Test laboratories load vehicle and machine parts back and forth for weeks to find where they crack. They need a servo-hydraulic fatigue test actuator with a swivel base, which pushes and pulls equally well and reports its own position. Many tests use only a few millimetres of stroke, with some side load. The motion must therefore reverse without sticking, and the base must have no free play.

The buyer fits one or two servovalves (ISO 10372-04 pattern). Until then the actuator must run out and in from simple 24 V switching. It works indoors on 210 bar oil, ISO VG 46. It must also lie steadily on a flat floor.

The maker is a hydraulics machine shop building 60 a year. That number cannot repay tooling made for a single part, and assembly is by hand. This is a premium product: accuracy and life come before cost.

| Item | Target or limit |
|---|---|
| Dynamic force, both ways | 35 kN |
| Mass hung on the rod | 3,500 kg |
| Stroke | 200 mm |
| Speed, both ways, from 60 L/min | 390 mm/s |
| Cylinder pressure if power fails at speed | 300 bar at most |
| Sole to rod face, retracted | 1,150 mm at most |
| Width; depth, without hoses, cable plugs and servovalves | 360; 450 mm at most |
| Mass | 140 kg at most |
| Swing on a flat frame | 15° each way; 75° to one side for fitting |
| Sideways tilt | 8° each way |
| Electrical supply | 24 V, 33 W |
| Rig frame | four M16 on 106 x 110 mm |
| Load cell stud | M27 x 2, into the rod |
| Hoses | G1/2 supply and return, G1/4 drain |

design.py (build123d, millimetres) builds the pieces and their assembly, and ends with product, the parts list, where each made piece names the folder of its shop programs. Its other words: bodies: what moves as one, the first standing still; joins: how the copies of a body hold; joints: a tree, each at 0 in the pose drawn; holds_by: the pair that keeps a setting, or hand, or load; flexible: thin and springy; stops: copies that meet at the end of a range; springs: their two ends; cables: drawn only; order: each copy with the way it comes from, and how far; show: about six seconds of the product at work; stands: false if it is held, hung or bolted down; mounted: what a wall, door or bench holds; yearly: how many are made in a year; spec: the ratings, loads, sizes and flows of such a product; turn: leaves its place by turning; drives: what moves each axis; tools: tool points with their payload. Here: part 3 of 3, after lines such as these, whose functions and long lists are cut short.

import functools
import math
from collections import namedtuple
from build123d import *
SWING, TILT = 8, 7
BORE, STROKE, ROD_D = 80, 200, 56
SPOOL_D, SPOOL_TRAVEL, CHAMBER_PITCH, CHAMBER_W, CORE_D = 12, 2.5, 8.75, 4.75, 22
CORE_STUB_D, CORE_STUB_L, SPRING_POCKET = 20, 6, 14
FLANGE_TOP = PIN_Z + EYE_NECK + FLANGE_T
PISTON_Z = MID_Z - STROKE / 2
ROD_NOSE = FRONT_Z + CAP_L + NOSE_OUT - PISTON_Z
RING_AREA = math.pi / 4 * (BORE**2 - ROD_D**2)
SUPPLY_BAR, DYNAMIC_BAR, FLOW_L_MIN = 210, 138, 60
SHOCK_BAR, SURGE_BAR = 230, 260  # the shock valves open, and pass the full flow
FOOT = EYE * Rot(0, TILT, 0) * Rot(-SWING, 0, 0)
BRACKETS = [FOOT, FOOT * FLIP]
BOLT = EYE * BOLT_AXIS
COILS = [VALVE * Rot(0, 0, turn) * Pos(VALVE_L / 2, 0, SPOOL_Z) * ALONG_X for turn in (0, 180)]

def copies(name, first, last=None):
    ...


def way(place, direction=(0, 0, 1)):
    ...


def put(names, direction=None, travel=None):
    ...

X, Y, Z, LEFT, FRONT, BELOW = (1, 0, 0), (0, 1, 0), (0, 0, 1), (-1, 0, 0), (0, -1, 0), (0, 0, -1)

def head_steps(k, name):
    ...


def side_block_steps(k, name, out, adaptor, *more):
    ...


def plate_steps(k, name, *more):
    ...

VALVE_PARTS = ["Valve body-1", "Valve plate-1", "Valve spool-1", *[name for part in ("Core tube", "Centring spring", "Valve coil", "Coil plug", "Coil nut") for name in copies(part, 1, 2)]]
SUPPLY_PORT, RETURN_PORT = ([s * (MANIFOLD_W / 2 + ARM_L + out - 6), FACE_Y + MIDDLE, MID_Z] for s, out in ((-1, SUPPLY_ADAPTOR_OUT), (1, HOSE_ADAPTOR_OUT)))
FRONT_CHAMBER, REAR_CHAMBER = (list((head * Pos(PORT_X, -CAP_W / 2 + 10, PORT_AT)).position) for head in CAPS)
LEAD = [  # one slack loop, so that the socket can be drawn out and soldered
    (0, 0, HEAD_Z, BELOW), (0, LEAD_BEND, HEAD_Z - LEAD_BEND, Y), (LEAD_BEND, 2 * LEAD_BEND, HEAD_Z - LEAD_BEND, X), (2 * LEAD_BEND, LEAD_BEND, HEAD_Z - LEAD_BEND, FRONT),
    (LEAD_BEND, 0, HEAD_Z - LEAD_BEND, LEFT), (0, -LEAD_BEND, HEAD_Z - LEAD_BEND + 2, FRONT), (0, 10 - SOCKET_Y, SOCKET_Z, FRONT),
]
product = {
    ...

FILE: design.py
    "stops": [
        {"joint": "stroke", "at": 0, "between": ["Piston rod-1", "Rear cap-1"]},
        {"joint": "stroke", "at": STROKE, "between": ["Piston rod-1", "Front cap-1"]},
        {"joint": "spool", "at": SPOOL_TRAVEL, "between": ["Valve spool-1", "Core tube-1"]},
        {"joint": "spool", "at": -SPOOL_TRAVEL, "between": ["Valve spool-1", "Core tube-2"]},
    ],
    "springs": [{"copy": f"Centring spring-{k}", "from": ["spool", list((place * Pos(0, 0, -CORE_STUB_L - SPOOL_TRAVEL)).position)], "to": ["cylinder", list((place * Pos(0, 0, SPRING_POCKET - CORE_STUB_L)).position)]} for k, place in enumerate(COILS, 1)],
    # The solenoid valve only runs the rod out and in; for closed-loop tests the buyer fits servovalves on the two pads.
    "drives": [
        {"joint": "stroke", "by": ["Barrel-1", "Piston rod-1"], "rated": round(RING_AREA * DYNAMIC_BAR / 10, -2), "peak": round(RING_AREA * SUPPLY_BAR / 10, -2), "speed": round(FLOW_L_MIN * 1e6 / 60 / RING_AREA, -1)},
        {"joint": "spool", "by": ["Core tube-1", "Valve spool-1"], "rated": 60, "peak": 90, "speed": 80},
    ],
    "tools": [{"on": "Piston rod-1", "at": [0, 0, PISTON_Z + ROD_NOSE], "payload_kg": 3500}],
    # Supply and controller stand in the rig's cabinet; its cables plug in at the socket and the two coils.
    # 24 V, 0.1 A sensor rail: sensor socket -> lead -> stroke probe; 0-10 V position returns the same way to the controller's input.
    # 24 V, 1.25 A valve rail: one controller output for each coil, on its own three-pin plug with earth.
    # A servovalve, where the buyer fits one, takes 40 mA from the controller's valve driver on a cable of its own.
    # The rig's stop button cuts the valve rail and the rig's own shut-off valve, which opens the supply hose, and so the supply accumulator, to the tank.
    # The spool centres; the shock valves brake a moving load at 260 bar at most, and the chambers then unload through the gaps of piston and bearings.
    # The pilot accumulator empties itself through the bearings' jets.
    "cables": [{"d": 3, "finish": "grey rubber", "through": [["cylinder", [x, y, FLANGE_TOP + z], heading] for x, y, z, heading in LEAD]}],
    "order": [
        *head_steps(2, "Rear cap-1"),
        {"group": "barrel", "steps": [put("Barrel-1"), put("Back-up ring-1", Z, 15), put("Back-up ring-2", BELOW, 15), put("Barrel O-ring-1", Z, 15), put("Barrel O-ring-2", BELOW, 15)]},
        put("@barrel", Z, 30),
        put("Piston rod-1", Z, 600),
        put(copies("Main tie rod", 1, 4), Z, 30),
        {"group": "front head", "steps": head_steps(1, "Front cap-1")},
        put("@front head", Z, 180),  # a fitting cone leads each rod end through its seals
        {"group": "manifold", "steps": [
            put("Manifold-1"),
            put(copies("Plug M14", 9, 12), LEFT, 20), put(copies("Plug M14", 13, 14), X, 20),
            put(["Plug M18-1", "Shock valve-1", "Plug M22-1", "Taper plug-1"], Z, 60), put(["Plug M18-2", "Shock valve-2", "Plug M22-2", "Taper plug-2"], BELOW, 60),
            put([*copies("Port O-ring", 1, 2), *copies("Main O-ring", 1, 2)], Y, 12)]},
        # The manifold goes on while the front cap is still free to turn, and draws both caps' faces into one plane; its screws get their full torque after the sleeve nuts.
        put("@manifold", FRONT, 30),
        put(copies("Manifold screw", 1, 8), FRONT, 110),
        put(copies("Sleeve nut", 1, 4), Z, 45),
        {"group": "magnet", "steps": [put("Magnet carrier-1"), put("Magnet O-ring-1", Z, 25), put("Ring magnet-1", Z, 25), put("Isolating washer-1", Z, 15)]},
        put("@magnet", BELOW, 10),
        put(copies("Magnet screw", 1, 3), BELOW, 35),
        put("Tail tube-1", BELOW, 250),
        put("Breather-1", FRONT, 15),
        {"group": "sensor", "steps": [put("Sensor base-1"), put("Stroke probe-1", BELOW, 370), put("Sensor socket-1", FRONT, 15), put(copies("Socket screw", 1, 4), FRONT, 15)]},
        put("@sensor", BELOW, 340),
        put(copies("Tail tie rod", 1, 4), BELOW, 30),
        {"group": "eye", "steps": [
            put("Swivel eye-1"), put("Dowel-1", Z, 10),
            put(["Swivel race-1", "Swivel ball-1"], X, 50), put("Circlip-1", X, 15),
            put("Swivel pin-1", way(FOOT, X), 80),
            put("Spherical washers-1", way(BOLT, FRONT), 40), put("Gap sleeve-1", way(BOLT), 70), put("Clamp bolt-1", way(BOLT), 120)]},
        put("@eye", BELOW, 60),
        put(copies("Tall nut", 1, 4), BELOW, 30),
        # The brackets go on warm, at 150 C, and cool with both soles on one plate.
        *[step for k, place in enumerate(BRACKETS, 1) for step in (put(f"Swivel bracket-{k}", way(place, X), 45), put(f"Pin screw-{k}", way(place, X), 40))],
        *side_block_steps(1, "Supply block", LEFT, "Supply adaptor-1", put("Check valve-1", Z, 35), put("Pilot O-ring-1", X, 5)),
        *side_block_steps(2, "Return block", X, "Hose adaptor-1"),
        put("Sealing washer-5", Z, 5),
        put("Pilot accumulator-1", Z, 20),
        *plate_steps(1, "Adapter plate", put("Pad pin-1", Y, 10)), *plate_steps(2, "Blanking plate"),
        {"group": "valve", "steps": [put(VALVE_PARTS), put(copies("Valve O-ring", 1, 4), Y, 5)]},
        put("@valve", FRONT, 20),
        put(copies("Valve screw", 1, 4), FRONT, 60),
        put(copies("Sealing washer", 1, 2), Y, 5),
        {"group": "drain line", "steps": [put("Drain tube-1"), put("Banjo eye-1", Z, 15), put("Drain stud-1", BELOW, 15)]},
        put("@drain line", Y, 20),
        put(copies("Sealing washer", 3, 4), Y, 5),
        put(copies("Banjo bolt", 1, 2), Y, 35),
        put("Rest-1", Y, 25),
        put(copies("Rest screw", 1, 2), Y, 85),
        put("Warning plate-1", FRONT, 20),
        put(copies("Socket screw", 5, 6), FRONT, 15),
    ],
    "show": [
        {"move": {"spool": SPOOL_TRAVEL}, "seconds": 0.2},
        {"move": {"stroke": STROKE}, "seconds": 0.9},
        {"move": {"spool": -SPOOL_TRAVEL}, "seconds": 0.2},
        {"move": {"stroke": 50, "swivel.turn": 20}, "seconds": 1.1},
        {"move": {"spool": SPOOL_TRAVEL}, "seconds": 0.2},
        {"move": {"stroke": 150, "swivel.turn": 35, "swivel.lean": -TILT}, "seconds": 1},
        {"move": {"spool": -SPOOL_TRAVEL}, "seconds": 0.2},
        {"move": {"stroke": 0, "swivel.turn": 0, "swivel.lean": 0}, "seconds": 1.8},
        {"move": {"spool": 0}, "seconds": 0.2},
    ],
    "stands": False,
    "mounted": copies("Swivel bracket", 1, 2),
    "spec": {
        "grams": 120000,
        "volts": 24,
        "watts": 33,
        "mates": [["Piston rod-1", "M27x2"], ["Supply adaptor-1", "G1/2"], ["Hose adaptor-1", "G1/2"], ["Drain stud-1", "G1/4"]],
        "loads": [{"in": name, "bar": SURGE_BAR} for name in ("Barrel-1", "Manifold-1")],
        "flows": [
            {"of": "oil", "bar": SUPPLY_BAR, "in": SUPPLY_PORT, "out": REAR_CHAMBER, "open": {"spool": SPOOL_TRAVEL}, "shut": {"spool": 0}},
            {"of": "oil", "bar": SUPPLY_BAR, "in": SUPPLY_PORT, "out": FRONT_CHAMBER, "open": {"spool": -SPOOL_TRAVEL}, "shut": {"spool": 0}},
            {"of": "oil", "bar": SUPPLY_BAR, "in": FRONT_CHAMBER, "out": RETURN_PORT, "open": {"spool": SPOOL_TRAVEL}, "shut": {"spool": 0}},
            {"of": "oil", "bar": SUPPLY_BAR, "in": REAR_CHAMBER, "out": RETURN_PORT, "open": {"spool": -SPOOL_TRAVEL}, "shut": {"spool": 0}},
        ],
    },
}
